Kick-off memo: 50-litre agricultural spraying quadcopter

Spraying contractors want an electric four-rotor aircraft for fields that are too wet, steep or small for a tractor. They fly their own machines all season and pay for the repairs. A broken blade or a failed motor must therefore be exchangeable at the field's edge with hand tools. Plan for 2,000 aircraft a year, at a build cost below €4,500 each with one battery.

What it has to do:

- Carry 50 kg of liquid. With its battery and an empty tank it should weigh no more than 48 kg.
- Hover fully loaded on 12.7 kW or less, and reach a peak thrust of at least 1.5 times the take-off weight for gusts.
- Use a battery that suits the contractors' 68.4 V chargers, weighs no more than 15 kg, and can be changed by one person without tools. One charge must cover a full tank and two minutes of transit.
- Spray at least 8 litres a minute over a swath of at least 5 m, with the droplet size adjustable in flight.
- Travel with its propellers fitted on a trailer bed of 2.5 by 0.8 m, standing no higher than 1.2 m. One person makes it ready to fly or to travel, without tools.
- Be filled from either side of the aircraft. The contractors' filling nozzles are 60 mm across.
- Survive a landing that puts twice the loaded weight on its feet.

It works between 0 and 40 °C in dust and rain, and is hosed down every evening. The liquids include emulsifiable concentrates with aromatic solvents, and fertiliser.

Processes and suppliers are open. Tell me early if two of these targets fight each other.

# The design

**What has to be lifted**

I size for 105 kg at take-off: 50 kg of liquid and 55 kg of aircraft, because my sum of the pieces comes out above the 48 kg that is asked for. Each rotor then carries 105 × 9.81 / 4 = 258 N.

Hover power sets the propeller. A 1,290 mm disc has an area of 1.31 m² and needs 2.3 kW of ideal power at 258 N. A 1,000 mm disc would need 3.0 kW, or about 12 kW for four. That leaves almost nothing of the 12.7 kW for losses, so the large propeller wins. At the height of the blades, the rotors stand 1,598 mm apart across and 1,466 mm along, and neighbouring tips clear by about 175 mm in plan.

I plan for 25 N m a rotor at 2,450 rpm, where I estimate 44 kgf of thrust. Thrust and torque go with speed squared, so a hover at 1,890 rpm takes 25 × (1,890 / 2,450)² = 14.9 N m. The wound stator that I buy is good for 15 N m continuously and 25 N m at its peak. The 0.1 N m to spare rests on my thrust estimate: with a propeller at 75% of ideal, a hover takes 2,300 W / 0.75 / 198 rad/s = 15.5 N m. The stator needs a higher continuous rating. It drives the propeller directly. A gearbox would allow a smaller motor, but it is one more sealed, oiled unit for the contractor to maintain in dust.

**Getting 2.9 m onto the trailer**

Open, the aircraft measures 2.9 m across, so the arms must fold. With all four hinges level, each front tube would have to pass outside the rear hinge and its latch. That is some 100 mm further out on each side, and about 880 mm in all. I set the front arms at 750 mm above the ground and the rear arms at 660 mm instead. A folded front tube then passes 24 mm above the rear knuckle, and the width stays near 680 mm. The blades swing together and point outward along the arms, which makes the folded length about 2,240 mm.

Full thrust, less the arm's own weight, bends the hinge with about 290 N m. A forked, die-cast knuckle straddles the frame's boss on a 12 mm steel pin in two lined bushes. The motor's reaction also turns each arm toward folding. The hook of the latch acts 88 mm from the pin, so it holds 25 / 0.088 = 284 N. A threaded sleeve could lock the joint too, but it takes many turns and its thread would collect dried spray. I use a sprung hook lever, barred by an index plunger. The catch pin is set against the hook and locked by a nut, which takes up the castings' tolerance.

The arm is a bought carbon tube, 50 mm outside and 46 mm inside. At the knuckle's mouth, 653 mm from the rotor, full thrust gives 282 N m on 3,480 mm³, or 81 MPa.

**A frame round a tank**

The tank wants the middle, so the frame is a rectangle round it. Two extruded 6063 side beams, 25 by 85 mm, join two A380 crossbeams. A one-piece casting would be 700 mm long, need a very large die, and be scrapped whole after a crash. Milled crossbeams would suit a few dozen aircraft. At 2,000 of each a year, the cost aim points to die casting, which forms hinge bosses, leg sockets and cable tray in one piece. The price is draft on the walls, and machining where fits matter. Four M5 screws and two dowels join each corner. The dowel holes are reamed through both pieces together, so beams and crossbeams stay a matched set.

The tank rests on the side beams and hangs between them. It is rotomoulded in HDPE with 4 mm walls. Blow moulding is quicker, but its mould is hard to pay off at 2,000 a year. Two filler necks serve the two sides.

The landing gear is two bent 6061 tubes, 25 by 2 mm. With both front arms folded, the rear ones open and the battery out, the remaining 42 kg balance about 330 mm behind the middle. Rear feet as short as the front ones would bear out to 331 mm, and any push would tip the aircraft onto its tail. The rear legs therefore lean further out, and their feet bear to 487 mm. To tip it, a push at 0.7 m, near the height of the arms, must now pass 42 × 9.81 × 0.157 / 0.7 = 92 N, about as much as it takes sideways with one side folded.

This adds 0.2 kg, and bending in the legs. At twice the loaded weight, centred between the rotors, each front foot takes 626 N and each rear one 404 N. At the front hole for the brace, 135 mm away in plan, that makes 85 N m and about 146 MPa, some 60% of yield. Where a rear leg leaves its socket, 230 mm away in plan, it makes 93 N m and about 120 MPa.

**Blades and motors that can be replaced**

Carbon blades would be lighter and stiffer. With eight on each aircraft, and contractors who break them, the cost aim decides for moulded glass-filled nylon. A blade of about 235 g, centred 280 mm from the shaft, pulls 4.3 kN at 2,450 rpm. One shoulder screw holds each blade.

The motor turns on two sealed 6003 bearings whose centres lie 56 mm apart. Air enters under the pod, passes the coils and leaves through slots in the rotating cap. Each controller sits beside its motor under a finned, gasketed cover. The motor's three leads meet it in a plug under the pod's deck. To exchange a motor, one takes off the pod cover, parts the plug, and removes the screw of the motor's half of it and the motor's own four. On a rear pod the cover also carries the spray head, whose hose and leads limit how far it comes down.

**Battery and wiring**

The chargers fix 18 cells of 3.8 V. At 30 Ah they hold 2.05 kWh. Seven minutes at the 13.9 kW that I expect of a loaded hover take 1.62 kWh, and five minutes of spraying add 0.07 kWh. The controllers limit themselves to 105 A each, so full thrust with 12 A of spray load draws 432 A, inside the 450 A that cells and management board give for 10 s.

A battery under the tank would have to come out sideways between the legs, where the pumps are. I place it behind the tank, where it lifts straight up by a handle. Guides line it up before the shrouded contacts meet, and two index plungers lock it.

Two 10 mm² leads and a signal cable run through each hinge. They wind along the tube with 117 mm to spare, of which folding takes 68 mm. The rear arms also carry the hose and leads for the spray heads.

**Droplets at any flow**

Pressure nozzles tie droplet size to flow, and a boom would need its own folding. I use a spinning disc under each rear rotor, whose speed sets the droplets. At 5 L/min and 10,600 rpm, an 88 mm disc takes 0.083 kg/s × 1,110 rad/s × (0.044 m)² = 0.18 N m, the peak of its motor. On its rated 0.09 N m it runs at 5,300 rpm. The finest droplets at full flow are therefore for short spells only.

Two bought 8 L/min pumps hang below the tank's floor, so that the tank floods them. Their outlets point up to let air out. Seals at the tank's caps are FKM because of the solvents.

**Putting it together**

The frame is screwed, reamed and pinned first. Then come legs, bus bars and battery guides, and the four finished arms with their cables. Avionics deck and cowl follow, and the tank is lowered in with its pumps. Nose, propellers and battery are last.

**Against the brief**

- Payload: the tank has room, with an estimated 64 litres to the brim. Flying with it is to be tested.
- Mass: missed, at about 55 kg against 48 kg. Cast and moulded pieces cost less than carbon, but they weigh more. Seven kilograms must come out of them, which fights the €4,500: which target may give way?
- Hover power: missed on paper at 105 kg. 14.9 N m at 1,890 rpm is 2.9 kW, which asks the propeller for 2.3 / 2.9, or nearly 80%, of ideal. Few propellers of this size pass 75%. With that, and 88% in motor and controller, it takes 4 × 2.3 / 0.66 = 13.9 kW. At 98 kg it would take 4 × 2.3 × (98 / 105)^1.5 / 0.66 = 12.6 kW, so the lighter aircraft could just meet the target at 15 °C, with a propeller that good. At 40 °C the thinner air raises this by 4% to 13.1 kW, so two kilograms more must come out.
- Peak thrust: to be tested. The estimate is 1.7 times take-off weight.
- Battery: voltage met; mass met at about 13 kg against 15 kg, of which the cells are 18 × 0.61 = 11 kg; change without tools met, by two plungers that stay drawn and a handle. A tank and transit on one charge is to be tested, with about a sixth left on paper.
- Spray rate: 10 L/min by the ratings of pumps and heads, to be tested. Swath and droplet range: to be tested.
- Trailer: met, at about 2.24 by 0.68 m and 1.07 m high, against 2.5 by 0.8 m and 1.2 m.
- Making ready without tools: met. On each side the front arm folds before the rear one, and either side may go first. Even with both front arms folded first and the battery out, the long rear feet keep the aircraft off its tail against a push of about 90 N near the height of the arms.
- Filling: met. Each neck's mouth is 88 mm, and the 60 mm nozzle fits inside its basket, which narrows to 73 mm.
- Hard landing: to be tested.
- Exchanging a blade or a front motor with hand tools: met. A rear motor is to be tested, because of the spray head's hose and leads. If they are too short, the leads need plugs in the pod, which the model lacks.
- Solvents, dust, hosing down and 0 to 40 °C: to be tested. Aromatic solvents crack ASA and PC-ABS, so cowl, nose, battery case and battery lid first need a coating or another plastic.
- Build cost: not costed; quotes must settle it before tooling is ordered. Die castings, extrusions, nylon blades and the rotomoulded tank serve it.

Three more risks remain. When a turn loads one diagonal pair of rotors, the frame twists. I estimate that mode near 6 Hz, which the flight controller's tuning must respect. Neither frame nor blade has been tested. A thrown blade can kill, so blades must first outlast overspeed behind a guard, wet and warm. A lost arm brings the aircraft down, so the stress in the hinge's castings at 290 N m must be worked out, then proved in fatigue.

The model that follows has no lighter pieces yet, and blades, hinges, motors and mass each hold up its release.

design.py (build123d, millimetres) builds the pieces and their assembly, and ends with product, the parts list, where each made piece names the folder of its shop programs. Its other words: bodies: what moves as one, the first standing still; joins: how the copies of a body hold; joints: a tree, each at 0 in the pose drawn; stops: copies that meet at the end of a range; springs: their two ends; cables: drawn only; order: each copy with the way it comes from, and how far; show: about six seconds of the product at work; carries: the load of its use; yearly: how many are made in a year; spec: the ratings, loads, sizes and flows of such a product; drives: what moves each axis; tools: tool points with their payload; balances: it walks, flies, swims or balances; tolerances: datums, sizes and fits that matter, by piece. Part 1 of 5:

FILE: design.py
"""Spraying quadcopter of the 50 litre class. The tail, with cowl, battery and atomizers, points to -y."""

import functools
import math

from build123d import *


DRAFT, SHUT_OFF = 1, 3  # SHUT_OFF: the lean of an edge along which the halves of a mould meet
FACING = 0.6  # stock on the die-cast faces that set a close fit across the die's parting
PITCH = {3: 0.5, 4: 0.7, 5: 0.8, 8: 1.25, 10: 1}
CLEAR = {3: 3.4, 4: 4.5, 5: 5.5}

# Arms. An arm's x runs outward from abreast of its hinge pin. The front pair stands higher, so that the pairs fold past each other.
FRONT_Z, REAR_Z = 750, 660
ROOT_X, ROOT_Y, ARM_ANGLE = 207, 262, 38.5
ARM_L, CANT = 767, 4  # to the rotor axis, which leans inward
TUBE_D, TUBE_WALL, TUBE_FROM, TUBE_L = 50, 2, 50, 655

# Knuckle and hinge
PIN_Y, PIN_D, BUSH_D, BUSH_L, BUSH_FLANGE = 28, 12, 14, 12, 20
STOP_X, COLLAR_X, SLEEVE_X, SLEEVE_D = 46, 80, 114, 60
KNUCKLE_Y, KNUCKLE_Z, LUG_Y, LUG_Z, RIB_Z = 33, 32, 43, 35, 41
CHEEK_TIP, WALL_X, FORK_CAST = -16.5, 21, 24.8
FORK_Z, FORK_DEPTH, SEAT_Z = 26.1, 18, 33  # milled inside of the fork, and the seats of the pin's head and ring
SOCKET_D, SOCKET_CORE, WAY_D = 50.2, 49.5, 42  # bond line and cable way
CROSS_BOLT_X, CROSS_BOLT_Z = 66, 31
PIN_GROOVE, PIN_END = (11.5, 1.1), SEAT_Z + 3.5
BUNG_X, BUNG_T, BUNG_SLIT = 600, 4, 2
LANES = {"power": (7, 7, 6.5), "lead": (0, 13, 4.5), "valve": (9, 14.5, 2.5), "hose": (-2, 0, 10)}  # the cables' places and holes in the tube

# Latch: a hook lever on the knuckle, behind a pin in the crossbeam. Its sizes are from the pivot.
PIVOT, PIVOT_D, PIVOT_PRESS, EAR_Z = (COLLAR_X, -60), 6, 0.03, (19, 24)
CATCH_R, CATCH_D, HOOK_Z = 42, 8, 12
CATCH_PAD, CATCH_HOLE, CATCH_COLLAR, CATCH_END = (-25, -16), 9.5, (17, 3), -36  # the wide hole lets the pin be set against the hook
HEEL, HOOK_NOSE = (-33, 21.3), [(-46, -3.7), (-46.8, -4.5), (-48.3, -4.5), (-56, 2), (-56, 4)]  # the nose is a ramp of 50 degrees
HOOK = [(0, 4), (-46, 4), *HOOK_NOSE, (-46, 9.5), (-35, 11.5), HEEL, (-29, HEEL[1]), (-27.5, 11.5), (-3, 11.5)]
HANDLE = [(4, -6.5), (15, -5), (100, 24), (125, 25), (125, 31), (99, 29), (14, 0.3), (4, -1)]
HANDLE_SIDE = [(-60, 18.8), (12, 18.8), (15, 23), (70, 12), (104, 9), (106, 10.5), (126, 10.5)]
SPRING_X, SPRING_D, SPRING_WIRE, SPRING_FREE, SPRING_SEATS = 62, 11, 1.5, 29, (-30.5, -51.5)
LATCH_OPEN = math.degrees(math.asin((-PIVOT[1] - KNUCKLE_Y + 0.5) / math.hypot(*HEEL)) - math.atan2(HEEL[1], -HEEL[0]))
LOCK_D, LOCK_THREAD, LOCK_HEX, LOCK_PIN, LOCK_TRAVEL, LOCK_KNOB = 10, 15, (13, 6), 5, 5, (21, 20)  # index plunger M10 x 1
LOCK_AT, LOCK_Z = (60, -45.8), HOOK_Z + 0.5 + LOCK_THREAD  # under the knuckle: its pin stands behind the hook, and bars the lever

# Frame. A crossbeam's z is 0 at the axis of its arms; it is drawn for the front, and turned round for the rear.
BEAM_X, BEAM_W, BEAM_Z, BEAM_H, BEAM_L = 180, 25, 697, 85, 396
BEAM_WALL, BEAM_FLANGE, BEAM_RIB = 3.5, 5, (8, 6, 10)  # the walls keep the box square when a turn twists the frame; screw ribs: depth inside, depth outside, height
BEAM_SCREW_Y, BEAM_SCREW_Z = (143, 178), (712, 750)
BEAM_DOWELS, DOWEL = list(zip((130, 191), BEAM_SCREW_Z)), (6, 14)  # two in each lap take the rotor's moment; their holes are reamed through both pieces once the lap is screwed up
TRAY_Y, TRAY_X, TRAY_Z, TRAY_WALL, TRAY_FLOOR = (292, 350), 128, 23.5, 4, 3
TRAY_CORNER = {"front": 222, "rear": 162.5}  # the rear one stops the tank
HORN_X, HORN_Y, BOSS_D, BOSS_Z = 172.5, 122, 26, 25
WEB_T, KEEL_Z, CORNER_FLOOR = 7.5, -53, 6.5  # the webs lead a rotor's 290 N m from the pin to the side beam and across
HORN_NODE, TRAY_NODE, CROSS_WEB_TOP = (176.25, 202), (120, 295.75), -4
GUSSET_T, STRUT_T = 7, 5  # a gusset stays each rear horn against the side beam's twist, and a strut leads its foot back to the webs
GUSSET_ROOT, GUSSET_FOOT = [(x, TRAY_CORNER["rear"] + GUSSET_T / 2) for x in (175, 140)]
GUSSET_EDGE, BAY_CORNER = [(4, 98), (35, TRAY_Z)], 5.5
DECK_SCREWS = [(side * TRAY_NODE[0], y) for side in (-1, 1) for y in (296.5, 345.5)]
GUIDE_SCREWS = [(132.5, 176), (132.5, 265)]
HOSE_WAY, HOSE_GROMMET = (150, 315), (25, 19, 30)  # hole, bore and flange, for a wall of 2 mm
TIE_AT, TIE_SPAN, TIE_STRAP = (12, 2.5), 20, (3.6, 1.1)  # on the arm's axes
LOOM_X, LOOM_Z, LOOM_D = 193.5, -6.5, 18  # the front cables pass a web here
BUS_SCREW_X, BUS_Y, BUS_Z, BUS_GAP, BUS_BAR = 88, 321, TRAY_FLOOR - TRAY_Z + 6, 10.5, (156, 14, 6)
TERMINAL_X, HOLDER_T, HOLDER_H = (14, 42, 70), 3.5, 17
CLIP_Y, CLIP_W, CLIP_BACK, CLIP_RING, CLIP_MOUTH, CLIP_PLATE = 144, 26, 34.4, 7, 44, 5
HANGER_W, HANGER_T = 26, 5
AERIAL_Y, AERIAL_L = 128, 210

# Landing gear
LEG_D, LEG_WALL, LEG_BEND = 25, 2, 55
LEG_X, LEG_Y, LEG_IN, LEG_BOSS = 167, 250, 6, (36, -58, TRAY_Z)
LEG_BOLT_Z = -48
HOOP = [(LEG_X, LEG_Y, 585), (243, 432, 205), (294, 398, 20), (285, 185, 20), (262, 116, 140)]  # shoulder, knee, heel, toe, arch
TAIL_HOOP = [(LEG_X, LEG_Y, 573), (243, 563, 291), (294, 555, 20), *HOOP[3:]]  # leans further out, so that the aircraft can't tip onto its tail; it meets the brace at the same angle and x
BRACE_Z, BRACE_D, BRACE_WALL, BRACE_GAP = 254, 22, 1.5, 16
TEE_WALL, TEE_L, TEE_BOLT_X, TEE_Z = 3.5, 46, 32, (17, 15.5)
FOOT_D, FOOT_L, FOOT_FROM_HEEL = 40, 105, 112

# Motor pod. Its z is the rotor axis, 0 on the axis of the tube; x points outward.
MOUNT = [(76, 30), (38, 73), (-14, 76), (-66, 57)]
MOUNT_BACK, MOUNT_W, MOUNT_Z, MOUNT_WALL, BULKHEAD_X = -126, 57, (-22, 40), 2.8, -70
CLAMP_SCREWS, CLAMP_GAP, CLAMP_FLANGE = [(x, y) for x in (-112, -86) for y in (-38, 38)], 1, 7
MOTOR_SCREWS = [(x, y) for x in (-40, 40) for y in (-40, 40)]
COVER_SCREWS = [(53, -47), (53, 47), (-48, -57), (-48, 57)]
LEAD_WAY, LEAD_WAY_D, VENT_X = (-51, -19), 18, -33
PLUG_WINDOW, AIR_WINDOW, INTAKE = (-66, -46, 12, 46), (36, 62, -22, 22), (40, 49.5, -11, 11)  # in the mount's deck and the pod cover
CONNECTOR, CONNECTOR_AT, CONNECTOR_EAR, POLE_Z = (50, 17, 30), (-7, 40, 17), (-13, 14), 8.5  # one each side, under the deck
PEG_X, PEG_D = -99, 6  # on the clamp cap: it keys the pod to the tube
DISH_Z, HOSE_X, VALVE_WAY = -36, 44, (42, -17)
ESC_X, ESC_BOX, ESC_Z, FIN_Z = -99, (54, 92), (41, 81, 84), 94
ESC_SCREWS = [(x, y) for x in (-15.5, 15.5) for y in (-51, 51)]
BOARD_SIZE, BOARD_T, BOARD_SCREWS = (45, 82), 1.6, [(x, y) for x in (-18, 18) for y in (-36.5, 36.5)]
CONTROLLER_PADS = {"plus": (-6, -35), "minus": (6, -35), "signal": (17, -24), "U": (-9, 35), "V": (0, 35), "W": (9, 35)}
WIRE_HOLE, BANK_GAP = 4.4, 8  # the capacitors have a board of their own, under the controller's
PHASE_HOLE, PHASE_WAY = 3.8, 6.5  # for the strands of a 6 mm2 lead, and for its silicone jacket
LEAD_HOLES = {"plus": WIRE_HOLE, "minus": WIRE_HOLE, **dict.fromkeys("UVW", PHASE_HOLE)}
BANK_WAYS = [(15, -26, 8), *[(*CONTROLLER_PADS[phase], PHASE_WAY) for phase in "UVW"]]

# Motor: inside
SKIRT_R, SKIRT_Z, PILOT_D, PILOT_Z = (79, 69.5), 60.5, 49, 36
BEARING, BEARING_Z, LIP_Z = (17, 35, 10), (38, 94), 107  # 6003
CARRIER_D, STATOR_D, STATOR_Z, SLOTS, POLES = 80, 122, (70, 94), 36, 42
BELL_D, YOKE_WALL, YOKE_Z, BAND_D, BELL_Z = 135, 2, (62, 112), 137, 126
BACK_IRON, BACK_IRON_Z, AIR_GAP = 3, 96, 0.8  # the yoke's wall is thicker behind the magnets, so that their flux doesn't saturate it
YOKE_SCREWS, YOKE_SCREW_Z, SPIGOT_Z, SPIGOT_WALL = 8, 106.5, 101, 5
SHAFT_SEAT, SHAFT_HEAD, SHAFT_END, SHAFT_GROOVE = 18, (25, 4), 35, (16.2, 1.1)
RETAINER_R, RETAINER_Z = 21.2, 33
PRESS_SEAT, SLIP_SEAT, PRELOAD_GAP = 34.98, 35.02, 1.5  # the upper bearing is tight; the lower slides in its seat, on a wave spring
BASE_WINDOWS, BASE_WINDOW_AT = [(27, 35, -10, 10), (45, 56, -15, 15)], [range(30, 360, 60), (0, 90, 158, 270)]
EXHAUST_Z, EXHAUST_CUTTER, EXHAUST_R, BELL_RIBS = (115, 121), 63, 52, 6  # the cooling air leaves by a slot between each two ribs

# Propeller. A blade's x runs from its pivot; rows are x, trailing edge, leading edge, pitch angle and thickness.
HUB_Z, HUB_T, HUB_SIZE, HUB_BLOCK = 130, (8, 8), (126, 42), (42, 38)
HUB_SCREWS, BLADE_X, BLADE_PIN = [(x, y) for x in (-15.5, 15.5) for y in (-14, 14)], 43, 10
ROOT_R, ROOT_T, ROOT_L, BLADE_BUSH, GATE_FLAT = 16, 17, 24, 12, 15.7
WASHER_T, WAVE_GAP, SHOULDER_L = 1.5, 1.7, 30  # a wave washer keeps each blade snug between two of PTFE
HUB_GAP = ROOT_T + 2 * WASHER_T + WAVE_GAP
BLADE_ROWS = [(14, -14, 14, 0, 15.5), (32, -17, 16, 4, 16), (56, -27, 26, 15, 10.5), (90, -46, 36, 22, 7.2), (130, -54, 39, 23, 6.4), (190, -51, 39, 21, 6.3),
              (260, -45, 37, 18, 6.1), (350, -38, 33, 15, 5.7), (440, -31, 28, 12.5, 4.8), (530, -24, 22, 11, 3.7), (575, -20, 17, 10, 3), (602, -18, 8, 9.5, 2.4)]
BLADE_RISE, BLADE_RISE_X = 5, 130  # the shank rises from the root, so that the blade's own pull takes the lift's moment off it
BLADE_SKIN, FLUTE_W, FLUTE_PITCH, FLUTE_START = 4, 2.4, 7.4, 9  # narrow flutes under root and shank let them freeze without voids
FLUTE_RUN = [(32, 0), (56, 8), (80, 12), (116, 13)]  # along the blade, and aside toward the leading edge
BLADE_FOLD = 180 - math.degrees(math.atan2(HUB_BLOCK[1] / 2, BLADE_X - HUB_BLOCK[0] / 2) + math.asin(ROOT_R / math.hypot(HUB_BLOCK[1] / 2, BLADE_X - HUB_BLOCK[0] / 2)))
PROP_TURN = 91  # from the arm

# Atomizer, on the pod's axis
STALK_D, STALK_WALL, STALK_Z, STALK_BOLT_Z = 28, 1.5, (-292, -68), (-278, -104)
STALK_PRESS = 0.05  # flange and cap are bored to grip the tube along their whole sockets
FLANGE_D, FLANGE_Z, FLANGE_SCREWS = 74, -114, [(x, y) for x in (-18, 18) for y in (-18, 18)]
POT_D, POT_BORE, POT_NECK, POT_Z, POT_FLOOR, POT_FOOT = 48, 37, 43, (-370, -294, -264), 4, 8
POT_CAP_Z = POT_Z[2] + 3
SPRAY_MOTOR, SPRAY_SCREWS = (36, 56), [(0, -12.5), (0, 12.5)]
INLET_X, INLET_D, INLET_BOSS, VALVE_X = 31, 8, 8, 35
COLLAR_SCREWS = [(-22.5, 22.5), (22.5, -22.5)]
COLLAR_FLAT = 36.1  # the collar's gate lies on this flat, clear of the hood
FILTER_BOWL, FILTER_Z = (30, -62), (-157, -100, -21)  # across and height; lower barb, sleeve and upper barb
HOOD_R, HOOD_Z, DISC_R, DISC_Z, DISC_VANES = (39, 46), (-386, -397), 44, (-404, -391), 24

# Tank: each facet is a point on it and its outward normal, and stands on both sides.
TANK_WALL, TANK_Z, LEDGE_Z = 4, 300, 810
SHOULDER_Z = BEAM_Z + BEAM_H
TANK_ROOF = [((0, 0, 1016), (0, 0, 1)), ((0, -162, 0), (0, -1, 0)), ((0, -162, 958), (0, -58, 72)), ((0, 180, 890), (0, 125, 75)), ((0, 188, 0), (0, 1, 0))]
TANK_TOP = TANK_ROOF + [((60, 0, 1016), (1, 0, 9)), ((205, 0, 958), (47, 0, 55)), ((205, 0, 0), (1, 0, 0)), ((205, -72, 0), (1, -1, 0)), ((65, -162, 0), (50, -100, 0)),
                        ((65, -162, 955), (38, -56, 74)), ((205, 162, 0), (1, 1, 0)), ((0, 0, SHOULDER_Z), (0, 0, -1))]
TANK_WELL = [((0, 0, LEDGE_Z), (0, 0, 1)), ((169, 0, 0), (1, 0, 0)), ((0, 148, 0), (0, 1, 0)), ((0, -162, 0), (0, -1, 0)),
             ((0, -162, 650), (0, -350, -167)), ((169, 0, 480), (180, 0, -51)), ((0, 0, TANK_Z), (0, 0, -1))]
LATCH_RISE = LEDGE_Z - SHOULDER_Z
TANK_LEDGE = [((0, 0, FRONT_Z + TRAY_Z + LATCH_RISE), (0, 0, 1)), ((160, 0, 0), (1, 0, 0)), ((0, 213, 0), (0, 1, 0)), ((0, 100, 0), (0, -1, 0)), ((0, 213, 765), (0, 1, -1))]
BAND_X, BAND_Z, BAND_RISE = (2, 68), 850, 4
TANK_PANELS, TANK_MARKS = [[(120, 648), (-125, 648), (-54, 500), (120, 500)], [(100, 592), (-42, 592), (-2, 515), (86, 515)]], (872, 912, 945)
PANEL_STEP = 1.5
NECK_X, NECK_Y, CAP_Z, NECK_TILT, NECK_D, NECK_TOP, NECK_MOUTH = 134, 54, 1058, 11, 108, -7, 88
CAP_D, CAP_H, CAP_FLUTES, CAP_PITCH, NECK_THREAD, SEAL_GAP, SEAL_T, VENT_AT = 115, 38, 16, 3, 14, 2, 2.4, (-8, 30)
SUMP_D, SUMP_Z, SUMP_MOUTH, OUTLET_D, OUTLET_Z = 64, 262, 42, 20, 238
SUMP_THREAD, SPOUT_L, NUT_H, NUT_THREAD = 26, 12, 18, 9  # the cradle's nut and the cap share the sump's thread
UNION_PITCH, UNION_L, UNION_NUT = 1.5, 9, 28  # spout and pump inlets take fly nuts M20 x 1.5
NECK_WALL, NECK_FLANGE, NECK_SKIRT, THREAD_RELIEF = 4, 3, 11, 5  # the threaded necks are spin-welded over the tank's bosses
TANK_LATCHES, LATCH_L = {"side": -142, "front": (132.5, 236.5)}, 26
LATCH_SECTION = [(10, 0), (-23, 0), (-23, LATCH_RISE), (-40, LATCH_RISE), (-40, LATCH_RISE + 4), (-18, LATCH_RISE + 4), (-18, 4), (10, 4)]  # its upright stands 0.5 off the tank

# Pumps and their cradle
CRADLE_X, CRADLE_Y, CRADLE_Z, CRADLE_T, SHELF = 150, (-14, 112), 252, 3, (118, -72)
PUMP_X, PUMP_Y, PUMP_Z, PUMP_OUT, PUMP_FOOT = 22, -48, OUTLET_Z, 17, 87  # a pump's x runs from its inlet face
PUMP_RISE, RISER_WAY = 44, 14  # the outlets point up through the shelf, so that the tank floods the pumps and their air rises out
BARB_D = 8  # for hose of 10 x 7
METER_AT, METER, METER_IN, LEVEL_AT = (-76, -55), (54, 32, 70), 50, (80, NECK_Y)

# Battery
BATTERY_Y, CASE, CASE_Z, CASE_WALL, CASE_RIBS, CASE_DRAFT, BOOT_H = -229, (240, 114), (462, 744), 2.5, 13, 0.6, 20
CELL, CELLS, TAB_Y, TAB, CELL_PAD = (11.5, 96, 232), 18, 24, (6, 30, 4), 12
LID_SCREWS = [(x, y) for x in (-124, 124) for y in (-48.5, 48.5)]
PLUG_X, PLUG_Y, SHOULDER_Y, SHOULDER_TOP, LID_TOP, STEP_Z, GRIP_X = 144, 8, 33, 840, 758, 812, 58
CASE_CORNER, CASE_BLEND = 6.7, 1.2  # the draft takes 3 off the corner's radius on the way down; the blend rounds inside corners
RIM_T, FOAM_T, FOAM_GAP, GRIP_PLATE = 4, 3, 2, 4  # the case's rim floors the whole lid, under a foam gasket
KEEL_OUT, KEEL_Y, KEEL_LEAD, RAIL = 6, 15, 22, (14.8, 3.4)  # a keel on each end of the case runs between two rails of a guide
PLUG_NOSE, PLUG_SCREW_Y = (18, 32, 20), 22.5
KEEPER, STOP_Y, STOP_Z, STOP_L = (148, 171, 28, 47), 190, 18, 20  # a plunger on each side beam stands over a keeper on the lid
STOP_SEAT, STOP_T, STOP_SCREW_X = KEEPER[1] + 1 + LOCK_THREAD - BEAM_X, 8, 17
STOP_SECTION = [(-3, -5), (0, -5), (0, 0), (BEAM_W, 0), (BEAM_W, 4), (STOP_SEAT, 4), (STOP_SEAT, STOP_Z + 9), (STOP_SEAT - STOP_T, STOP_Z + 9), (STOP_SEAT - STOP_T, 4), (-3, 4)]
HANDLE_SCREWS = [(x, y) for x in (-90, 90) for y in (-9, 9)]
BMS_SCREWS = [(x, y) for x in (-66, 66) for y in (-36, 36)]
KEY_AT, KEY = (PLUG_X, PLUG_Y), (18, 44, 1)
GUIDE, SOCKET_SCREW_Y, GUIDE_NOTCH = (-18, 23, 37), 24, (7, 18, 12)  # inner face, outer face and half length; the notch for the leads: its middle, width and height

# Cowl, nose and what they cover
SKIN = 2.5
COWL_BACK, COWL_FRONT, COWL_Z, COWL_BAY = -388, -215, 612, (134, -300)
COWL_TOP = ((0, -277, 844), (0, -1, 57))
COWL_SIDES = [((145, COWL_BACK, 0), (1, -0.95, 0)), ((188, COWL_FRONT, 0), (57, -1, 0)), ((188, COWL_FRONT, 796), (50, -1, 16)), ((186, -345, 780), (45, -62, 48))]
COWL_KNEE, COWL_SLOPE = 747, (0, -96, 91)
COWL_PANEL, COWL_NOTCH, RADAR_NOTCH = (92, 7, 676), (-348, 712), (36, 670)
COWL_LIP = (140, 4, 2.5)  # along the chin: half its length, its height, and how far it stands out
POST_X, POST_Y, POST_D, POST_H = 152, -277, 38, 43
NOSE_FRONT, NOSE_BACK, NOSE_Z, NOSE_NOTCH = 385, 226, 615, (348, 796)
NOSE = [((0, NOSE_FRONT, 0), (0, 1, 0)), ((150, NOSE_FRONT, 0), (1, 0.95, 0)), ((188, NOSE_BACK, 0), (57, 1, 0)), ((0, NOSE_BACK, 830), (0, 1, 57)),
        ((100, NOSE_BACK, 830), (14, 1.6, 88)), ((0, NOSE_FRONT, 792), (0, 1, 1))]
SHEET, SHEET_R = 2, 2  # brackets
DECK_X, DECK_Y, DECK_EAR, DECK_TAB = 130, (291, 353), (54, 128, 742), (50, 604)
COWL_SCREWS, REAR_RADAR_Z = [(x, z) for x in (-108, 108) for z in (716, 734)], 620
BRACKET_Y, BRACKET_Z = (226, 352), 640
NOSE_SCREWS, CAMERA_AT, FRONT_RADAR_AT, HEIGHT_RADAR_Y = [(x, z) for x in (-108, 108) for z in (655, 700)], (0, 690), (-52, 682), 258
COMPASS_AT = (56, 682)  # in the nose, 190 mm from the nearest power lead
RADAR, RADAR_SCREWS, CAMERA_SCREWS = (60, 90, 26), (-8, 8), (-10, 10)
HUB_AT, HUB_BOARD, HUB_BOARD_SCREWS = (-48, -322), (124, 54), [(x, y) for x in (-57.5, 28.5) for y in (-22.5, 22.5)]
HUB_TRAY, HUB_SEAT, HUB_EAR_X, CLINCH_HOLE = (2, 15), 8, 70, 5.4  # floor and height of the tray that the hub board is potted in
HUB_SOCKETS = {**{name: (-46.4 + 14.2 * k, -20) for k, name in enumerate(("atomizer 1", "pump 2", "pump 1", "atomizer 2"))}, "plus": (10, -20), "minus": (18, -20),
               **{name: (-47.5 + 9.7 * k, 19) for k, name in enumerate(("motor 2", "motor 3", "front radars", "rear radar", "controller", "level", "motor 1", "motor 4"))}, "meter": (-54, 7.5)}
DECK_WAY, DECK_GROMMET, FUSE_AT, FUSE_HOLDER = (40, -318), (20, 15, 25), (40, -342), (24, 16, 30)
CONTROLLER_AT, CONTROLLER, RECEIVER_X, POWER_X, POWER_MODULE = (84, -322), (60, 48, 22), 76, 47.5, (25.4, 50.8, 10.2)
POWER_PINS = [(2.54 * i, 2.54 * j) for j, row in ((-9, (3, 1, -3)), (9, (4, 0, -4))) for i in row]  # the pins of a 2 x 1 inch converter, on their grid


# Features that the pieces share

def outline(points, radius=0.0):
    """The radius rounds all corners; a point (x, y, radius) rounds its own."""
    corners = [tuple(point[:2]) for point in points]
    anticlockwise = sum(x * v - y * u for (x, y), (u, v) in zip(corners, [*corners[1:], corners[0]])) > 0
    with BuildSketch() as sketch:
        Polygon(*(corners if anticlockwise else corners[::-1]), align=None)
        if radius:
            fillet(sketch.vertices(), radius)
        for x, y, own in [point for point in points if len(point) == 3]:
            fillet(sketch.vertices().sort_by_distance((x, y, 0))[0], own)
    return sketch.sketch


def box(x0, x1, y0, y1, radius=0.0):
    return outline([(x0, y0), (x1, y0), (x1, y1), (x0, y1)], radius)


def disc(x, y, d):
    return Face(Wire.make_circle(d / 2, Plane((x, y, 0))))


def about_x(half):
    return [*half, *[(x, -y) for x, y in reversed(half)]]


def about_y(half):
    return [*half, *[(-x, y) for x, y in reversed(half)]]


def prism(sketch, start, end, draft=0.0, plane=Plane.XY, blend=0.0):
    """The sketch drawn out from start to end along the plane's normal; it narrows by the draft as it goes, and blend rounds the edges of its end."""
    face, way = (plane.offset(start) * sketch).face(), plane.z_dir * (end - start)
    solid = Solid.extrude_taper(face if face.normal_at().dot(way) > 0 else -face, way, draft) if draft else Solid.extrude(face, way)
    return solid.fillet(blend, solid.edges().group_by(Axis((0, 0, 0), way))[-1]) if blend else solid


def pad(sketch, start, end, draft=DRAFT, plane=Plane.XY, blend=0.0):
    add(prism(sketch, start, end, draft, plane, blend))


def pocket(sketch, start, end, draft=DRAFT, plane=Plane.XY, blend=0.0):
    add(prism(sketch, start, end, draft, plane, blend), mode=Mode.SUBTRACT)


def raised_rib(part, sketch, start, end, root):
    """It stands on a face of the part at start, with its root rounded."""
    pad(sketch, start, end)
    fillet(part.edges(Select.LAST).filter_by_position(Axis.Z, start - 0.01, start + 0.01), root)


def lean(length, draft=DRAFT):
    return abs(length) * math.tan(math.radians(draft))


def turned(profile, mode=Mode.ADD):
    """Revolves a profile of (radius, z) about z."""
    revolve(Plane.XZ * outline(profile), Axis.Z, mode=mode)


def spot(x, y, z, up=(0, 0, 1)):
    """The place of a screw: its head bears here, and looks toward up."""
    return Location(Plane((x, y, z), z_dir=up))


def rod(place, d, depth, start=0.0):
    return place * Solid.make_cylinder(d / 2, depth - start, Plane((0, 0, -depth)))


def drilled(places, d, depth, start=-2.0):
    add([rod(place, d, depth, start) for place in places], mode=Mode.SUBTRACT)


def tapped(places, d, depth):
    """Blind: the drill goes three pitches further than the tap."""
    drilled(places, d, depth)
    drilled(places, d - PITCH[d], depth + 3 * PITCH[d])


def countersunk(places, d, depth):
    """For ISO 10642 heads."""
    drilled(places, CLEAR[d], depth)
    drilled(places, 2.24 * d, 0, -2)
    add([place * Solid.make_cone(d / 2, 1.12 * d, 0.62 * d, Plane((0, 0, -0.62 * d))) for place in places], mode=Mode.SUBTRACT)


def faceted(facets, radius, inset=0.0, paired=True):
    """The body inside all facets, with rounded edges; inset gives the face that lies so far within it."""
    with BuildPart() as body:
        Box(3000, 3000, 3000)
        for (x, y, z), (i, j, k) in facets:
            for side in (1, -1) if i and paired else (1,):
                normal = Vector(side * i, j, k).normalized()
                split(bisect_by=Plane(Vector(side * x, y, z) - normal * radius, z_dir=normal), keep=Keep.BOTTOM)
        offset(amount=radius - inset, kind=Kind.ARC)
    return body.part


def mirrored(shape, plane=Plane.YZ):
    return shape.mirror(plane)


SIDE, END = Plane.YZ, Plane.XZ  # SIDE: sketch in y and z, drawn out along x. END: sketch in x and z, drawn out along -y.
UP, DOWN = (0, 0, 1), (0, 0, -1)


# Knuckle and latch

CROSS_BOLT = spot(CROSS_BOLT_X, -11, CROSS_BOLT_Z)
SPRING_PLACE = spot(SPRING_X, SPRING_SEATS[1], 0, (0, 1, 0))
LOCK_TAPS = [spot(*LOCK_AT, LOCK_Z), spot(*LOCK_AT, -LOCK_Z, DOWN)]


@functools.cache
def knuckle_casting():
    """Pulled along x, parted at the collar."""
    tip, wall = CHEEK_TIP, WALL_X
    with BuildPart() as half:
        pad(box(-KNUCKLE_Y, KNUCKLE_Y, -10, KNUCKLE_Z, 5), COLLAR_X, tip, plane=SIDE)
        pad(box(15, LUG_Y, 26, LUG_Z, 2.5), COLLAR_X, tip, plane=SIDE)
        pad(box(29, LUG_Y, -10, 30), COLLAR_X, COLLAR_X - 4, plane=SIDE)
        for y in (-25, -1):
            pad(box(y - 2.6, y + 2.6, 29, RIB_Z), COLLAR_X, -8, plane=SIDE)
        pad(box(17, 22.2, 30, RIB_Z), COLLAR_X, 16, plane=SIDE)
        for z in (0, 17):
            pad(box(29, LUG_Y - 1, z - 2.3, z + 2.3), COLLAR_X, wall, plane=SIDE)
        add(prism(outline([(COLLAR_X, -40), (COLLAR_X, 50), (0, 50), (-11, 40), (tip + 0.5, 33), (tip + 0.5, 14), (2, -33), (2, -40)]), 0, 50), mode=Mode.INTERSECT)
        pocket(outline([(-20, -5), (STOP_X, -5), (STOP_X, FORK_CAST), (-20, FORK_CAST + lean(66))]), -27, 50, 0, END)  # the fork
        pocket(outline([(-20, -5), (wall, -5), (wall, FORK_CAST + lean(STOP_X - wall)), (-20, FORK_CAST + lean(66))]), -50, -27, 0, END)
        pocket(outline([(wall, 26), (STOP_X, 26), (STOP_X, 27), (wall, 27 + lean(STOP_X - wall))]), 0, FORK_CAST, 0)
        for side in (1, -1):
            pocket(outline([(side * 13, 28.8), (side * 29.5, 28.8), (side * 29.5, 11.2), (side * 21.8, 21.3)], 1.5), COLLAR_X, STOP_X + 4, plane=SIDE)
        x, y = PIVOT
        ear = prism(outline([(x - 30, -31), (x - 30, y + 5.5), (x - 9, y - 3), (x - 4, y - 8.5), (x, y - 9), (x + 4, y - 8.5), (x + 9, y - 3), (x + 9, y + 4), (x, -36), (x, -31)]), 10, 30)
        low, high = EAR_Z
        add(ear & prism(outline([(x - 30, low + lean(30)), (x, low), (x + 10, low + lean(10)), (x + 10, high - lean(10)), (x, high), (x - 30, high - lean(30))]), 20, 80, 0, END))
        pad(box(LOCK_AT[1] - 8.3, LOCK_AT[1] + 8.3, low + 1, LOCK_Z + 0.7, 2), x, x - 30, plane=SIDE)
    with BuildPart() as knuckle:
        add([half.part, mirrored(half.part, Plane.XY)])
        pad(disc(0, 0, SLEEVE_D), COLLAR_X, SLEEVE_X, plane=SIDE)
        pocket(disc(0, 0, SOCKET_CORE), SLEEVE_X, TUBE_FROM, 0.6, SIDE)
        pocket(disc(0, 0, WAY_D), STOP_X, TUBE_FROM, 3, SIDE)
    return knuckle.part


def make_knuckle():
    with BuildPart() as knuckle:
        add(knuckle_casting())
        drilled([spot(SLEEVE_X, 0, 0, (1, 0, 0))], SOCKET_D, SLEEVE_X - TUBE_FROM)
        pocket(box(-20, FORK_DEPTH, -50, 50), -FORK_Z, FORK_Z, 0)
        drilled([spot(0, PIN_Y, 50)], PIN_D, 100)
        drilled([spot(0, PIN_Y, SEAT_Z), spot(0, PIN_Y, -SEAT_Z, DOWN)], 21, 0, -12)
        drilled([spot(*PIVOT, 30)], PIVOT_D - PIVOT_PRESS, 60)
        drilled([CROSS_BOLT], 10, 0, -12)
        drilled([CROSS_BOLT], CLEAR[5], 20)
        drilled([CROSS_BOLT], 5, 70)
        drilled([spot(SPRING_X, SPRING_SEATS[0], 0, (0, -1, 0))], SPRING_D + 0.5, 0, -6)
        drilled(LOCK_TAPS, LOCK_KNOB[0], 0, -3)
        drilled(LOCK_TAPS, LOCK_D, 12)
    return knuckle.part


@functools.cache
def lever_casting():
    """Pulled along z, parted in the middle."""
    with BuildPart() as half:
        pad(outline(HANDLE), 0, 24, 1.5)
        pad(disc(0, 0, 16), 0, 24, 1.5)
        add(prism(outline([(-60, 0), *HANDLE_SIDE, (126, 0)]), -50, 50, 0, END), mode=Mode.INTERSECT)
        pad(outline(HOOK), 0, HOOK_Z, 1.5)
        pad(outline([(14, -2), (95, 25), (95, 28.5), (16, 28.5)]), 0, 2, 3)
        pocket(disc(0, 0, PIVOT_D - 0.2), 19, 0, 1.5)
    with BuildPart() as lever:
        add([half.part, mirrored(half.part, Plane.XY)])
    return lever.part


def make_latch_lever():
    with BuildPart() as lever:
        add(lever_casting())
        drilled([spot(0, 0, 20)], PIVOT_D + 0.1, 40)
        drilled([Pos(-PIVOT[0], -PIVOT[1]) * SPRING_PLACE], SPRING_D + 0.5, 0, -6)
    return lever.part


def make_latch_spring():
    with BuildPart() as spring:
        pad(disc(0, 0, SPRING_D), 0, SPRING_SEATS[0] - SPRING_SEATS[1], 0)
        pocket(disc(0, 0, SPRING_D - 2 * SPRING_WIRE), 0, SPRING_FREE, 0)
    return spring.part


PIN_R, PIN_SEAT_R = PIN_D / 2 - 0.02, PIN_D / 2 + 0.01  # it is tight in the upper cheek, so that it turns in the bushes only
PIN_PROFILE = [(0, -PIN_END), (PIN_R - 0.6, -PIN_END), (PIN_R, 0.6 - PIN_END), (PIN_R, FORK_Z), (PIN_SEAT_R, FORK_Z + 0.5), (PIN_SEAT_R, SEAT_Z),
               (9.5, SEAT_Z), (9.5, SEAT_Z + 3), (8.7, SEAT_Z + 3.8), (0, SEAT_Z + 3.8)]


def ring_groove(groove, top):
    """For a DIN 471 ring."""
    turned([(groove[0] / 2, top), (groove[0], top), (groove[0], top - groove[1]), (groove[0] / 2, top - groove[1])], Mode.SUBTRACT)


def make_hinge_pin():
    with BuildPart() as pin:
        turned(PIN_PROFILE)
        ring_groove(PIN_GROOVE, -SEAT_Z)
    return pin.part


CATCH_THREAD = CATCH_PAD[0] + 4


def make_catch_pin():
    """With the arm on its stop, it is pushed against the hook, and its nut is tightened."""
    r, seat, (across, thick) = CATCH_D / 2, CATCH_PAD[1], CATCH_COLLAR
    with BuildPart() as pin:
        turned([(0, CATCH_END), (r - 0.8, CATCH_END), (r, CATCH_END + 0.8), (r, HOOK_Z - 0.8), (r - 0.8, HOOK_Z), (0, HOOK_Z)])
        with BuildSketch(Plane.XY.offset(seat)):
            RegularPolygon(across / 2, 6, major_radius=False)
        extrude(amount=thick)
    return pin.part


def make_arm_tube():
    with BuildPart() as tube:
        pad(disc(0, 0, TUBE_D), TUBE_FROM, TUBE_FROM + TUBE_L, 0, SIDE)
        pocket(disc(0, 0, TUBE_D - 2 * TUBE_WALL), TUBE_FROM, TUBE_FROM + TUBE_L, 0, SIDE)
        drilled([CROSS_BOLT], CLEAR[5], 70)
        drilled([spot(ARM_L + PEG_X, 0, TUBE_D / 2)], PEG_D, TUBE_D + 1)
    return tube.part


BUNG_D, BUNG_HOLES = TUBE_D - 2 * TUBE_WALL + 0.6, sorted({(y, side * z, d) for y, z, d in LANES.values() for side in (1, -1)})
BUNG_SLITS = [((y, z), (math.copysign(BUNG_D / 2 + 1, y), z) if d > 5 else (y, math.copysign(BUNG_D / 2 + 1, z))) for y, z, d in BUNG_HOLES]


def make_cable_bung():
    """It grips the cables before they reach the pod. Each hole is slit to the rim, so that it goes over the finished loom. Its z runs along the arm."""
    with BuildPart() as bung:
        pad(disc(0, 0, BUNG_D), 0, BUNG_T, 0)
        for y, z, d in BUNG_HOLES:
            pocket(disc(y, z, d), 0, BUNG_T, 0)
        with BuildSketch():
            for start, end in BUNG_SLITS:
                SlotCenterPoint((Vector(start) + Vector(end)) / 2, end, BUNG_SLIT)
        extrude(amount=BUNG_T, mode=Mode.SUBTRACT)
    return bung.part


# Frame

def on_arm(x, y):
    """A point of the right hinge, in the crossbeam's plan; y is toward the pin."""
    c, s = math.cos(math.radians(ARM_ANGLE)), math.sin(math.radians(ARM_ANGLE))
    return ROOT_X + x * c + y * s, ROOT_Y + x * s - y * c


PIN_AT, CATCH_AT = on_arm(0, PIN_Y), on_arm(PIVOT[0] - CATCH_R, PIVOT[1])
ARM_Z = {"front": FRONT_Z, "rear": REAR_Z}
LEG_BOLT = spot(LEG_X + LEG_BOSS[0] / 2 - lean(LEG_BOLT_Z + TRAY_Z + 4.2), LEG_Y, LEG_BOLT_Z, (1, 0, 0))
HORN_SLOPE, HORN_END = [(HORN_Y, 40), (TRAY_CORNER["rear"], -TRAY_Z)], HORN_NODE[1] + 1
BOSS_FACE, BOSS_FACE_D = spot(*PIN_AT, -BOSS_Z, DOWN), BOSS_D + 2  # each hinge boss is faced to the height that its knuckle's fork takes
LOOM_WAY, LOOM_DEPTH = spot(LOOM_X, HORN_NODE[1] - 2, LOOM_Z, (0, -1, 0)), 32
TIE_HOLES = [spot(*on_arm(TIE_AT[0], TIE_AT[1] + side * (TIE_SPAN + TIE_STRAP[1]) / 2), CORNER_FLOOR - TRAY_Z) for side in (1, -1)]


def both(places):
    """The places, and their mirror images across x."""
    flip = lambda v: (-v.X, v.Y, v.Z)
    return [*places, *[spot(*flip(p.position), flip(p.z_axis.direction)) for p in places]]


def horn_screws(end):
    heights = [z - ARM_Z[end] for z in BEAM_SCREW_Z]
    return [spot(HORN_X + lean(z + TRAY_Z), y, z, (-1, 0, 0)) for y in BEAM_SCREW_Y for z in heights]


def horn_dowels(end):
    return [spot(BEAM_X - DOWEL[1] / 2, y, z - ARM_Z[end], (-1, 0, 0)) for y, z in BEAM_DOWELS]


def crossbeam_taps(end):
    """(places, thread, depth) on the right half."""
    if end == "front":
        return [([spot(x, y, -TRAY_Z, DOWN) for x, y in DECK_SCREWS if x > 0], 4, 10), ([spot(*TANK_LATCHES["front"], TRAY_Z)], 4, 10)]
    return [([spot(x, y, TRAY_Z) for x, y in DECK_SCREWS + GUIDE_SCREWS if x > 0], 4, 10)]


def web(start, end, *heights, thick=WEB_T):
    """It stands on the tray's underside, or hangs from it, between two points of the plan; heights are (distance along it, z)."""
    run = Vector(end) - Vector(start)
    ending = [(run.length + thick, heights[-1][1]), (run.length + thick, -TRAY_Z)] if heights[-1][1] != -TRAY_Z else []
    wall = prism(box(-thick / 2, run.length + thick / 2, -thick / 2, thick / 2, thick / 2 - 1), -TRAY_Z, 2 * heights[0][1], 0.6)
    side = prism(outline([(-thick, -TRAY_Z), (-thick, heights[0][1]), *heights, *ending]), -thick, thick, 0, END)
    add(Pos(start) * Rot(0, 0, math.degrees(math.atan2(run.Y, run.X))) * (wall & side))


@functools.cache
def crossbeam_casting(end):
    """An open tray that carries the cables, pulled along z and parted at its floor. Slides form the stops, and the faces for the side beams."""
    (inner, outer), corner, w, leg = TRAY_Y, TRAY_CORNER[end], TRAY_WALL, (LEG_X, LEG_Y)
    floor, horn_x = TRAY_FLOOR - TRAY_Z, HORN_NODE[0] if end == "rear" else HORN_X - 1.5
    nook = [(TRAY_NODE[0], inner + 1), (TRAY_X, inner - 6)] if end == "rear" else [(TRAY_X, inner)]
    nook_in = [(TRAY_NODE[0], inner + w), (TRAY_X + w, inner - 7)] if end == "rear" else [(TRAY_X + w, inner + w)]
    mouth = [on_arm(STOP_X + 1, 6), on_arm(STOP_X + 1, -33), on_arm(14, -33)]
    with BuildPart() as half:
        pad(outline([(-9, nook[0][1]), *nook, (TRAY_X, corner), (horn_x, corner), HORN_NODE, PIN_AT, *mouth, (152, outer), (-9, outer)], 2), -TRAY_Z, TRAY_Z)
        pocket(outline([(-20, inner + w), *nook_in, (TRAY_X + w, corner + w), (horn_x, corner + w), (horn_x, HORN_NODE[1] - 9), (260, HORN_NODE[1] - 9), on_arm(60, 40), on_arm(60, -26.5),
                        on_arm(14, -26.5), on_arm(6, -32), (150, outer - w), (-20, outer - w)], 2), TRAY_Z, floor)
        pad(outline([HORN_NODE, PIN_AT, on_arm(STOP_X - 2, 3), on_arm(STOP_X - 2, -30), on_arm(10, -30), on_arm(4, -46), on_arm(-24, -36), on_arm(-30, -24), leg], 2), -TRAY_Z, CORNER_FLOOR - TRAY_Z, 10)
        full = (0, TRAY_Z)
        if end == "rear":  # the battery stands between the horns, so the load goes round it
            web(HORN_NODE, PIN_AT, (2, 42), (38, TRAY_Z))
            web(HORN_NODE, leg, (2, 62), (29, TRAY_Z))
            web(leg, PIN_AT, full)
            web(GUSSET_ROOT, GUSSET_FOOT, *GUSSET_EDGE, thick=GUSSET_T)
            web(HORN_NODE, GUSSET_FOOT, full, thick=STRUT_T)
            bay = [GUSSET_ROOT, HORN_NODE, GUSSET_FOOT]
            add(prism(outline(bay), -TRAY_Z, TRAY_Z) - prism(outline(bay, BAY_CORNER), 2 * TRAY_Z, -TRAY_Z, DRAFT))  # rounds its sharp corners, for the die
            for node, keel in ((leg, (40, KEEL_Z)), ((-9, TRAY_NODE[1]), (100, -TRAY_Z))):
                web(TRAY_NODE, node, full)
                web(TRAY_NODE, node, (8, KEEL_Z), keel)
            pad(disc(*TRAY_NODE, 11), -TRAY_Z, TRAY_Z, 0.6)
        else:  # the web across passes under the tank's ledge
            web(HORN_NODE, PIN_AT, full, thick=WEB_T + 2)
            web((HORN_X + 1, HORN_NODE[1]), leg, full, thick=TRAY_WALL)
            web(HORN_NODE, PIN_AT, (10, KEEL_Z), (39, -TRAY_Z))
            web(HORN_NODE, (-9, HORN_NODE[1]), (4, TRAY_Z), (12, 7), (19, -1), (34, CROSS_WEB_TOP))
            web(HORN_NODE, (-9, HORN_NODE[1]), (4, KEEL_Z), (16, KEEL_Z - 12))
        pad(disc(*PIN_AT, BOSS_D), -TRAY_Z, BOSS_Z)
        pad(disc(*PIN_AT, BOSS_D), -TRAY_Z, -BOSS_Z - FACING, 3)
        catch_pad = outline([on_arm(4, -32), on_arm(28, -71), on_arm(49, -71), on_arm(49, -54), on_arm(42, -32)], 5)
        pad(catch_pad, -TRAY_Z, CATCH_PAD[1], 2)
        pad(catch_pad, -TRAY_Z, CATCH_PAD[0], 3)
        pad(disc(*leg, LEG_BOSS[0]), -TRAY_Z, LEG_BOSS[2])
        pad(disc(*leg, LEG_BOSS[0]), -TRAY_Z, LEG_BOSS[1])
        for places, _, _ in crossbeam_taps(end):
            for place in places:
                pad(disc(place.position.X, place.position.Y, 8.6), -TRAY_Z, TRAY_Z, 0.6)
        horn = box(HORN_X, BEAM_X + 6, HORN_Y, HORN_END)
        slope = outline([(0, 200), (0, HORN_SLOPE[0][1]), *HORN_SLOPE, (300, -TRAY_Z), (300, 200)])
        if end == "rear":
            add(prism(horn, -TRAY_Z, 104, DRAFT) & prism(slope, 0, BEAM_X, 0, SIDE))
            pad(disc(BUS_SCREW_X, BUS_Y, 9), -TRAY_Z, BUS_Z)
            pocket(disc(*HOSE_WAY, HOSE_GROMMET[2] + 2.5), floor, 2 - TRAY_Z, 10)
            pocket(disc(*HOSE_WAY, HOSE_GROMMET[0] + 0.2), 2 - TRAY_Z, -TRAY_Z, 3)
        else:
            add([prism(horn, -TRAY_Z, z, DRAFT) & prism(box(0, BEAM_X, 0, 400), -90, 90) for z in (TRAY_Z, KEEL_Z)])
        pocket(outline([on_arm(STOP_X, -40), on_arm(STOP_X + 9, -40), on_arm(STOP_X + 9, 20), on_arm(STOP_X, 20)]), -30, 30, 0)  # stops the open arm
        pocket(disc(*leg, LEG_D - 0.4), LEG_BOSS[1], LEG_IN, 0.6)
        pocket(disc(*leg, LEG_D - 2 * LEG_WALL), LEG_IN, LEG_BOSS[2] - 6, 3)
        pocket(disc(*PIN_AT, BUSH_D - 0.6), BOSS_Z, -TRAY_Z)
        pocket(disc(*PIN_AT, BUSH_D - 0.6 - 2 * lean(TRAY_Z + BOSS_Z)), -TRAY_Z, -BOSS_Z - FACING, 0)
        split(bisect_by=Plane.YZ)
    with BuildPart() as beam:
        add([half.part, mirrored(half.part)])
    return beam.part


def crossbeam(end):
    with BuildPart() as beam:
        add(crossbeam_casting(end))
        drilled(both([BOSS_FACE]), BOSS_FACE_D, 0)
        drilled(both([spot(*PIN_AT, BOSS_Z)]), BUSH_D, 60)
        drilled(both([spot(*CATCH_AT, CATCH_PAD[1])]), CATCH_HOLE, 12)
        drilled(both([spot(LEG_X, LEG_Y, LEG_BOSS[1], DOWN)]), LEG_D + 0.1, LEG_IN - LEG_BOSS[1])
        add([Pos(x, LEG_Y, LEG_IN) * Solid.make_cone(LEG_D / 2 + 0.05, 0, 0.3 * LEG_D) for x in (LEG_X, -LEG_X)], mode=Mode.SUBTRACT)  # the drill's point
        drilled(both(TIE_HOLES), CLEAR[4], CORNER_FLOOR + 1)
        drilled(both([LEG_BOLT]), CLEAR[5], LEG_BOSS[0] + 1)
        countersunk(both(horn_screws(end)), 5, 9)
        drilled(both(horn_dowels(end)), DOWEL[0] - PIVOT_PRESS, 8)
        for places, d, depth in crossbeam_taps(end):
            tapped(both(places), d, depth)
        if end == "rear":
            drilled(both([spot(BUS_SCREW_X, BUS_Y, BUS_Z)]), 4, BUS_Z + TRAY_Z + 1)
        else:
            drilled(both([LOOM_WAY]), LOOM_D, LOOM_DEPTH)
    return beam.part


def make_front_crossbeam():
    return crossbeam("front")


def make_rear_crossbeam():
    return crossbeam("rear")


def beam_section():
    """Outline and hollow of the extrusion, in x and z from its inner lower corner."""
    inside, outside, rib = BEAM_RIB
    wall = lambda x, depth, half: [p for z in BEAM_SCREW_Z for c in [z - BEAM_Z] for p in ((x, c - half - 2), (depth, c - half), (depth, c + half), (x, c + half + 2))]
    low, high, far = BEAM_FLANGE, BEAM_H - BEAM_FLANGE - 1.5, BEAM_W - BEAM_WALL
    hollow = [(BEAM_WALL, low), *wall(BEAM_WALL, inside, rib / 2), (BEAM_WALL, high), (far, high), *reversed(wall(far, BEAM_W - outside, rib / 2 - 1)), (far, low)]
    return [(0, 0), (BEAM_W - 2, 0), (BEAM_W, 2), (BEAM_W, BEAM_H - 2), (BEAM_W - 2, BEAM_H), (0, BEAM_H)], hollow


def beam_taps():
    """(places, thread, depth), the same at both ends, so that one piece serves both sides."""
    ends, rows = (1, -1), [z - BEAM_Z for z in BEAM_SCREW_Z]
    return [([spot(0, e * y, z, (-1, 0, 0)) for e in ends for y in BEAM_SCREW_Y for z in rows], 5, BEAM_RIB[0]),
            ([spot(BEAM_W, e * CLIP_Y, z, (1, 0, 0)) for e in ends for z in rows], 5, BEAM_RIB[1]),
            ([spot(BEAM_W / 2, e * TANK_LATCHES["side"], BEAM_H) for e in ends], 4, BEAM_FLANGE + 1.5),
            ([spot(STOP_SCREW_X, e * STOP_Y, BEAM_H) for e in ends], 5, BEAM_FLANGE + 1.5),
            ([spot(BEAM_W / 2, e * AERIAL_Y, 0, DOWN) for e in ends], 5, BEAM_FLANGE)]


BEAM_DOWEL_HOLES = [spot(0, e * y, z - BEAM_Z, (-1, 0, 0)) for e in (1, -1) for y, z in BEAM_DOWELS]


def make_side_beam():
    outside, hollow = beam_section()
    with BuildPart() as beam:
        pad(outline(outside), -BEAM_L / 2, BEAM_L / 2, 0, END)
        pocket(outline(hollow), -BEAM_L / 2, BEAM_L / 2, 0, END)
        for places, d, depth in beam_taps():
            drilled(places, d, depth + 0.5)
        drilled(BEAM_DOWEL_HOLES, DOWEL[0] - PIVOT_PRESS, BEAM_RIB[0] + 0.5)
    return beam.part


def fold_angle(clip_x):
    """An arm folds until its tube lies in the clip."""
    across, back = clip_x - PIN_AT[0], CLIP_Y + PIN_AT[1]
    return round(ARM_ANGLE + math.degrees(math.atan2(back, across) + math.asin(PIN_Y / math.hypot(across, back))), 2)


CLIP_X = BEAM_X + BEAM_W + CLIP_BACK
FRONT_FOLD, REAR_FOLD = fold_angle(CLIP_X), fold_angle(CLIP_X + HANGER_T)
CLIP_DROP = BEAM_SCREW_Z[1] - BEAM_SCREW_Z[0]

CLIP_SCREWS = [spot(-TUBE_D / 2 - 1, 0, 0, (1, 0, 0)), spot(CLIP_PLATE - CLIP_BACK, 0, -CLIP_DROP, (1, 0, 0))]


@functools.cache
def clip_moulding():
    """The tube lies on the y axis and comes in from +x. Pulled along y, parted in the middle."""
    r = TUBE_D / 2
    with BuildSketch() as section:
        Circle(r + CLIP_RING)
        add(box(-CLIP_BACK, CLIP_PLATE - CLIP_BACK, -CLIP_DROP - 9, 0))
        add(box(-CLIP_BACK, -r, -14, 10))
        Circle(r, mode=Mode.SUBTRACT)
        add(outline(about_x([(8, CLIP_MOUTH / 2), (13, CLIP_MOUTH / 2), (35, CLIP_MOUTH / 2 + 10)])), mode=Mode.SUBTRACT)
    with BuildPart() as clip:
        for way in (1, -1):
            pad(section.sketch, 0, way * CLIP_W / 2, 0.6, END)
        for way in (1, -1):
            pocket(box(-r - 1.15, 0, -7, 7), way * CLIP_W / 2, 0, 0.7, END)  # sinks the screw's head below the tube
    return clip.part


def make_arm_clip():
    with BuildPart() as clip:
        add(clip_moulding())
        countersunk(CLIP_SCREWS, 5, 10)
    return clip.part


HANGER_HOLES = [(z, CLEAR[5]) for z in BEAM_SCREW_Z], [REAR_Z, REAR_Z - CLIP_DROP]
HANGER_ENDS = REAR_Z - CLIP_DROP - HANGER_W / 2, BEAM_SCREW_Z[1] + HANGER_W / 2


def make_clip_hanger():
    """Flat in x and y; y is the height above the floor."""
    with BuildPart() as hanger:
        pad(box(-HANGER_W / 2, HANGER_W / 2, *HANGER_ENDS, 8), 0, HANGER_T, 0)
        for z, d in HANGER_HOLES[0] + [(z, 5) for z in HANGER_HOLES[1]]:
            pocket(disc(0, z, d), 0, HANGER_T, 0)
    return hanger.part


def make_tank_latch():
    with BuildPart() as latch:
        pad(outline(LATCH_SECTION), -LATCH_L / 2, LATCH_L / 2, 0, END)
        drilled([spot(0, 0, 4)], CLEAR[4], 5)
    return latch.part


STOP_SCREW, STOP_TAP = spot(STOP_SCREW_X, 0, 4), spot(STOP_SEAT, 0, STOP_Z, (1, 0, 0))


def make_battery_stop():
    """It holds a plunger on the side beam; its lip keeps it square."""
    with BuildPart() as stop:
        pad(outline(STOP_SECTION), -STOP_L / 2, STOP_L / 2, 0, END)
        drilled([STOP_SCREW], CLEAR[5], 5)
        drilled([STOP_TAP], LOCK_D, STOP_T + 1)
    return stop.part


# Landing gear

def hoop_corners(side):
    front = [(side * LEG_X, LEG_Y, FRONT_Z + LEG_IN), *[(side * x, y, z) for x, y, z in HOOP]]
    rear = [(side * LEG_X, -LEG_Y, REAR_Z + LEG_IN), *[(side * x, -y, z) for x, y, z in TAIL_HOOP]]
    return [Vector(p) for p in front + rear[::-1]]


def tee_place(side, end):
    """x runs along the brace, toward the middle; the leg lies in the plane of x and y."""
    top, knee = (Vector(side * x, end * y, z) for x, y, z in (HOOP if end > 0 else TAIL_HOOP)[:2])
    origin, inward = top + (knee - top) * ((HOOP[0][2] - BRACE_Z) / (HOOP[0][2] - HOOP[1][2])), Vector(-side, 0, 0)  # as far down the leg at both ends; BRACE_Z is the front one's height
    return Location(Plane(origin, x_dir=inward, z_dir=inward.cross(top - knee)))


def foot_place(side, end):
    heel, toe = (Vector(side * x, end * y, z) for x, y, z in (HOOP if end > 0 else TAIL_HOOP)[2:4])
    return spot(*(heel + (toe - heel).normalized() * FOOT_FROM_HEEL), toe - heel)


TEE_ANGLE = (Vector(HOOP[1]) - Vector(HOOP[0])).get_angle(Vector(1, 0, 0))
BRACE_X = tee_place(1, 1).position.X


def hoop_holes(side):
    """Through the tube, from outside."""
    tops = [spot(side * (LEG_X + LEG_D / 2), end * LEG_Y, z + LEG_BOLT_Z, (side, 0, 0)) for end, z in ((1, FRONT_Z), (-1, REAR_Z))]
    return [(tops, CLEAR[5]), ([tee_place(side, end) * Pos(0, 0, LEG_D / 2) for end in (1, -1)], CLEAR[4])]


def hoop(side):
    corners = hoop_corners(side)
    with BuildPart() as tube:
        with BuildLine() as path:
            FilletPolyline(*corners, radius=LEG_BEND)
        with BuildSketch(Plane(corners[0])):
            Circle(LEG_D / 2)
            Circle(LEG_D / 2 - LEG_WALL, mode=Mode.SUBTRACT)
        sweep(path=path.line)
        for places, d in hoop_holes(side):
            drilled(places, d, LEG_D + 1)
    return tube.part


def make_right_hoop():
    return hoop(1)


def make_left_hoop():
    return hoop(-1)


BRACE_HOLES = [spot(side * (BRACE_X - TEE_BOLT_X), 0, BRACE_D / 2) for side in (1, -1)]


def make_brace():
    with BuildPart() as brace:
        pad(disc(0, 0, BRACE_D), BRACE_GAP - BRACE_X, BRACE_X - BRACE_GAP, 0, SIDE)
        pocket(disc(0, 0, BRACE_D - 2 * BRACE_WALL), -BRACE_X, BRACE_X, 0, SIDE)
        drilled(BRACE_HOLES, CLEAR[4], BRACE_D + 1)
    return brace.part


TEE_SPLIT = 0.5


def make_tee_shell():
    leg, brace = LEG_D / 2, BRACE_D / 2
    along_leg, along_brace = Rot(0, 0, TEE_ANGLE) * Rot(0, 90, 0), Rot(0, 90, 0)
    with BuildPart() as collar:
        turned([(0, -TEE_L / 2), (leg, -TEE_L / 2), (leg + TEE_WALL, 0.3 - TEE_L / 2), (leg + TEE_WALL, TEE_L / 2 - 0.3), (leg, TEE_L / 2), (0, TEE_L / 2)])
    with BuildPart() as socket:
        turned([(0, 0), (brace + TEE_WALL, 0), (brace + TEE_WALL, TEE_L - 0.1), (brace, TEE_L), (0, TEE_L)])
    with BuildPart() as shell:
        add([along_leg * collar.part, along_brace * socket.part])
        for x, z in zip((0, TEE_BOLT_X), TEE_Z):
            pad(disc(x, 0, 10.5), 10, z, 3)
        add([rod(along_leg, LEG_D, TEE_L, -TEE_L), rod(along_brace, BRACE_D, 0, -2 * TEE_L)], mode=Mode.SUBTRACT)
        for x, z in zip((0, TEE_BOLT_X), TEE_Z):
            pocket(disc(x, 0, CLEAR[4] + 0.2), z, 8)
        split(bisect_by=Plane.XY.offset(TEE_SPLIT))
    return shell.part


def make_tee_back():
    with BuildPart() as shell:
        add(mirrored(make_tee_shell(), Plane.XY))
    return shell.part


def make_foot_sleeve():
    r, half = FOOT_D / 2, FOOT_L / 2
    with BuildPart() as foot:
        turned(about_x([(LEG_D / 2, half), (r - 4, half), (r, half - 8), (r, 21), (r - 2, 19), (r - 2, 15), (r, 13)]))
    return foot.part


# Motor pod

TUBE_IN_POD = Rot(0, CANT, 0)
ALONG_TUBE = TUBE_IN_POD * Rot(0, 90, 0)
CLAMP_PLACES = [TUBE_IN_POD * spot(x, y, -CLAMP_GAP - CLAMP_FLANGE, DOWN) for x, y in CLAMP_SCREWS]
DECK_Z = MOUNT_Z[1] - 3.5
CONNECTORS = [Location((CONNECTOR_AT[0], side * CONNECTOR_AT[1], CONNECTOR_AT[2]), (0, 0, 90 - 90 * side)) for side in (1, -1)]  # supply, phases
CONNECTOR_TAPS = [place * spot(*CONNECTOR_EAR, CONNECTOR[2] / 2, DOWN) for place in CONNECTORS]


def mount_plan(inset=0.0, back=MOUNT_BACK):
    with BuildSketch() as plan:
        Polygon(*about_x([*MOUNT, (-200, MOUNT_W)]), align=None)
        fillet(plan.vertices().filter_by(lambda v: v.X > -100), 34)
        if inset:
            offset(amount=-inset)
        add(box(back, 100, -100, 100), mode=Mode.INTERSECT)
    return plan.sketch


def post_into_wall(x, y):
    with BuildSketch() as post:
        SlotCenterPoint((1.04 * x, 1.04 * y), (x, y), 9.2)
    return post.sketch


def under_clamp():
    """The rooms that the clamp cap and the tube take from the mount."""
    r = TUBE_D / 2
    cap = prism(outline([(-200, -70), (BULKHEAD_X + 7, -70), (BULKHEAD_X - 2, CLAMP_GAP), (-200, CLAMP_GAP)]), -120, 120, 0, END)
    slot = prism(outline(about_y([(r + lean(70, 2), -70), (r, 0)])), -200, -50, 0, SIDE)
    return [TUBE_IN_POD * cap, TUBE_IN_POD * slot, rod(ALONG_TUBE, TUBE_D, 200, 50)]


def lead_notches():
    """From the controller's bay to the room under the motor. The windows beside them pass the plugs, and the cooling air."""
    x0, x1, y0, y1 = PLUG_WINDOW
    notches = [prism(box(BULKHEAD_X - 8, BULKHEAD_X + 10, y - 8, y + 8, 3), MOUNT_Z[1], 15, SHUT_OFF) for y in (-36, 36)]
    return notches + [prism(box(x0, x1, side * y0, side * y1, 5), MOUNT_Z[1], DECK_Z, 3) for side in (1, -1)]


def vent_notches():
    return [prism(box(VENT_X - 5, VENT_X + 5, y - 8, y + 8), MOUNT_Z[1], 24, 3) for y in (-71, 71)]
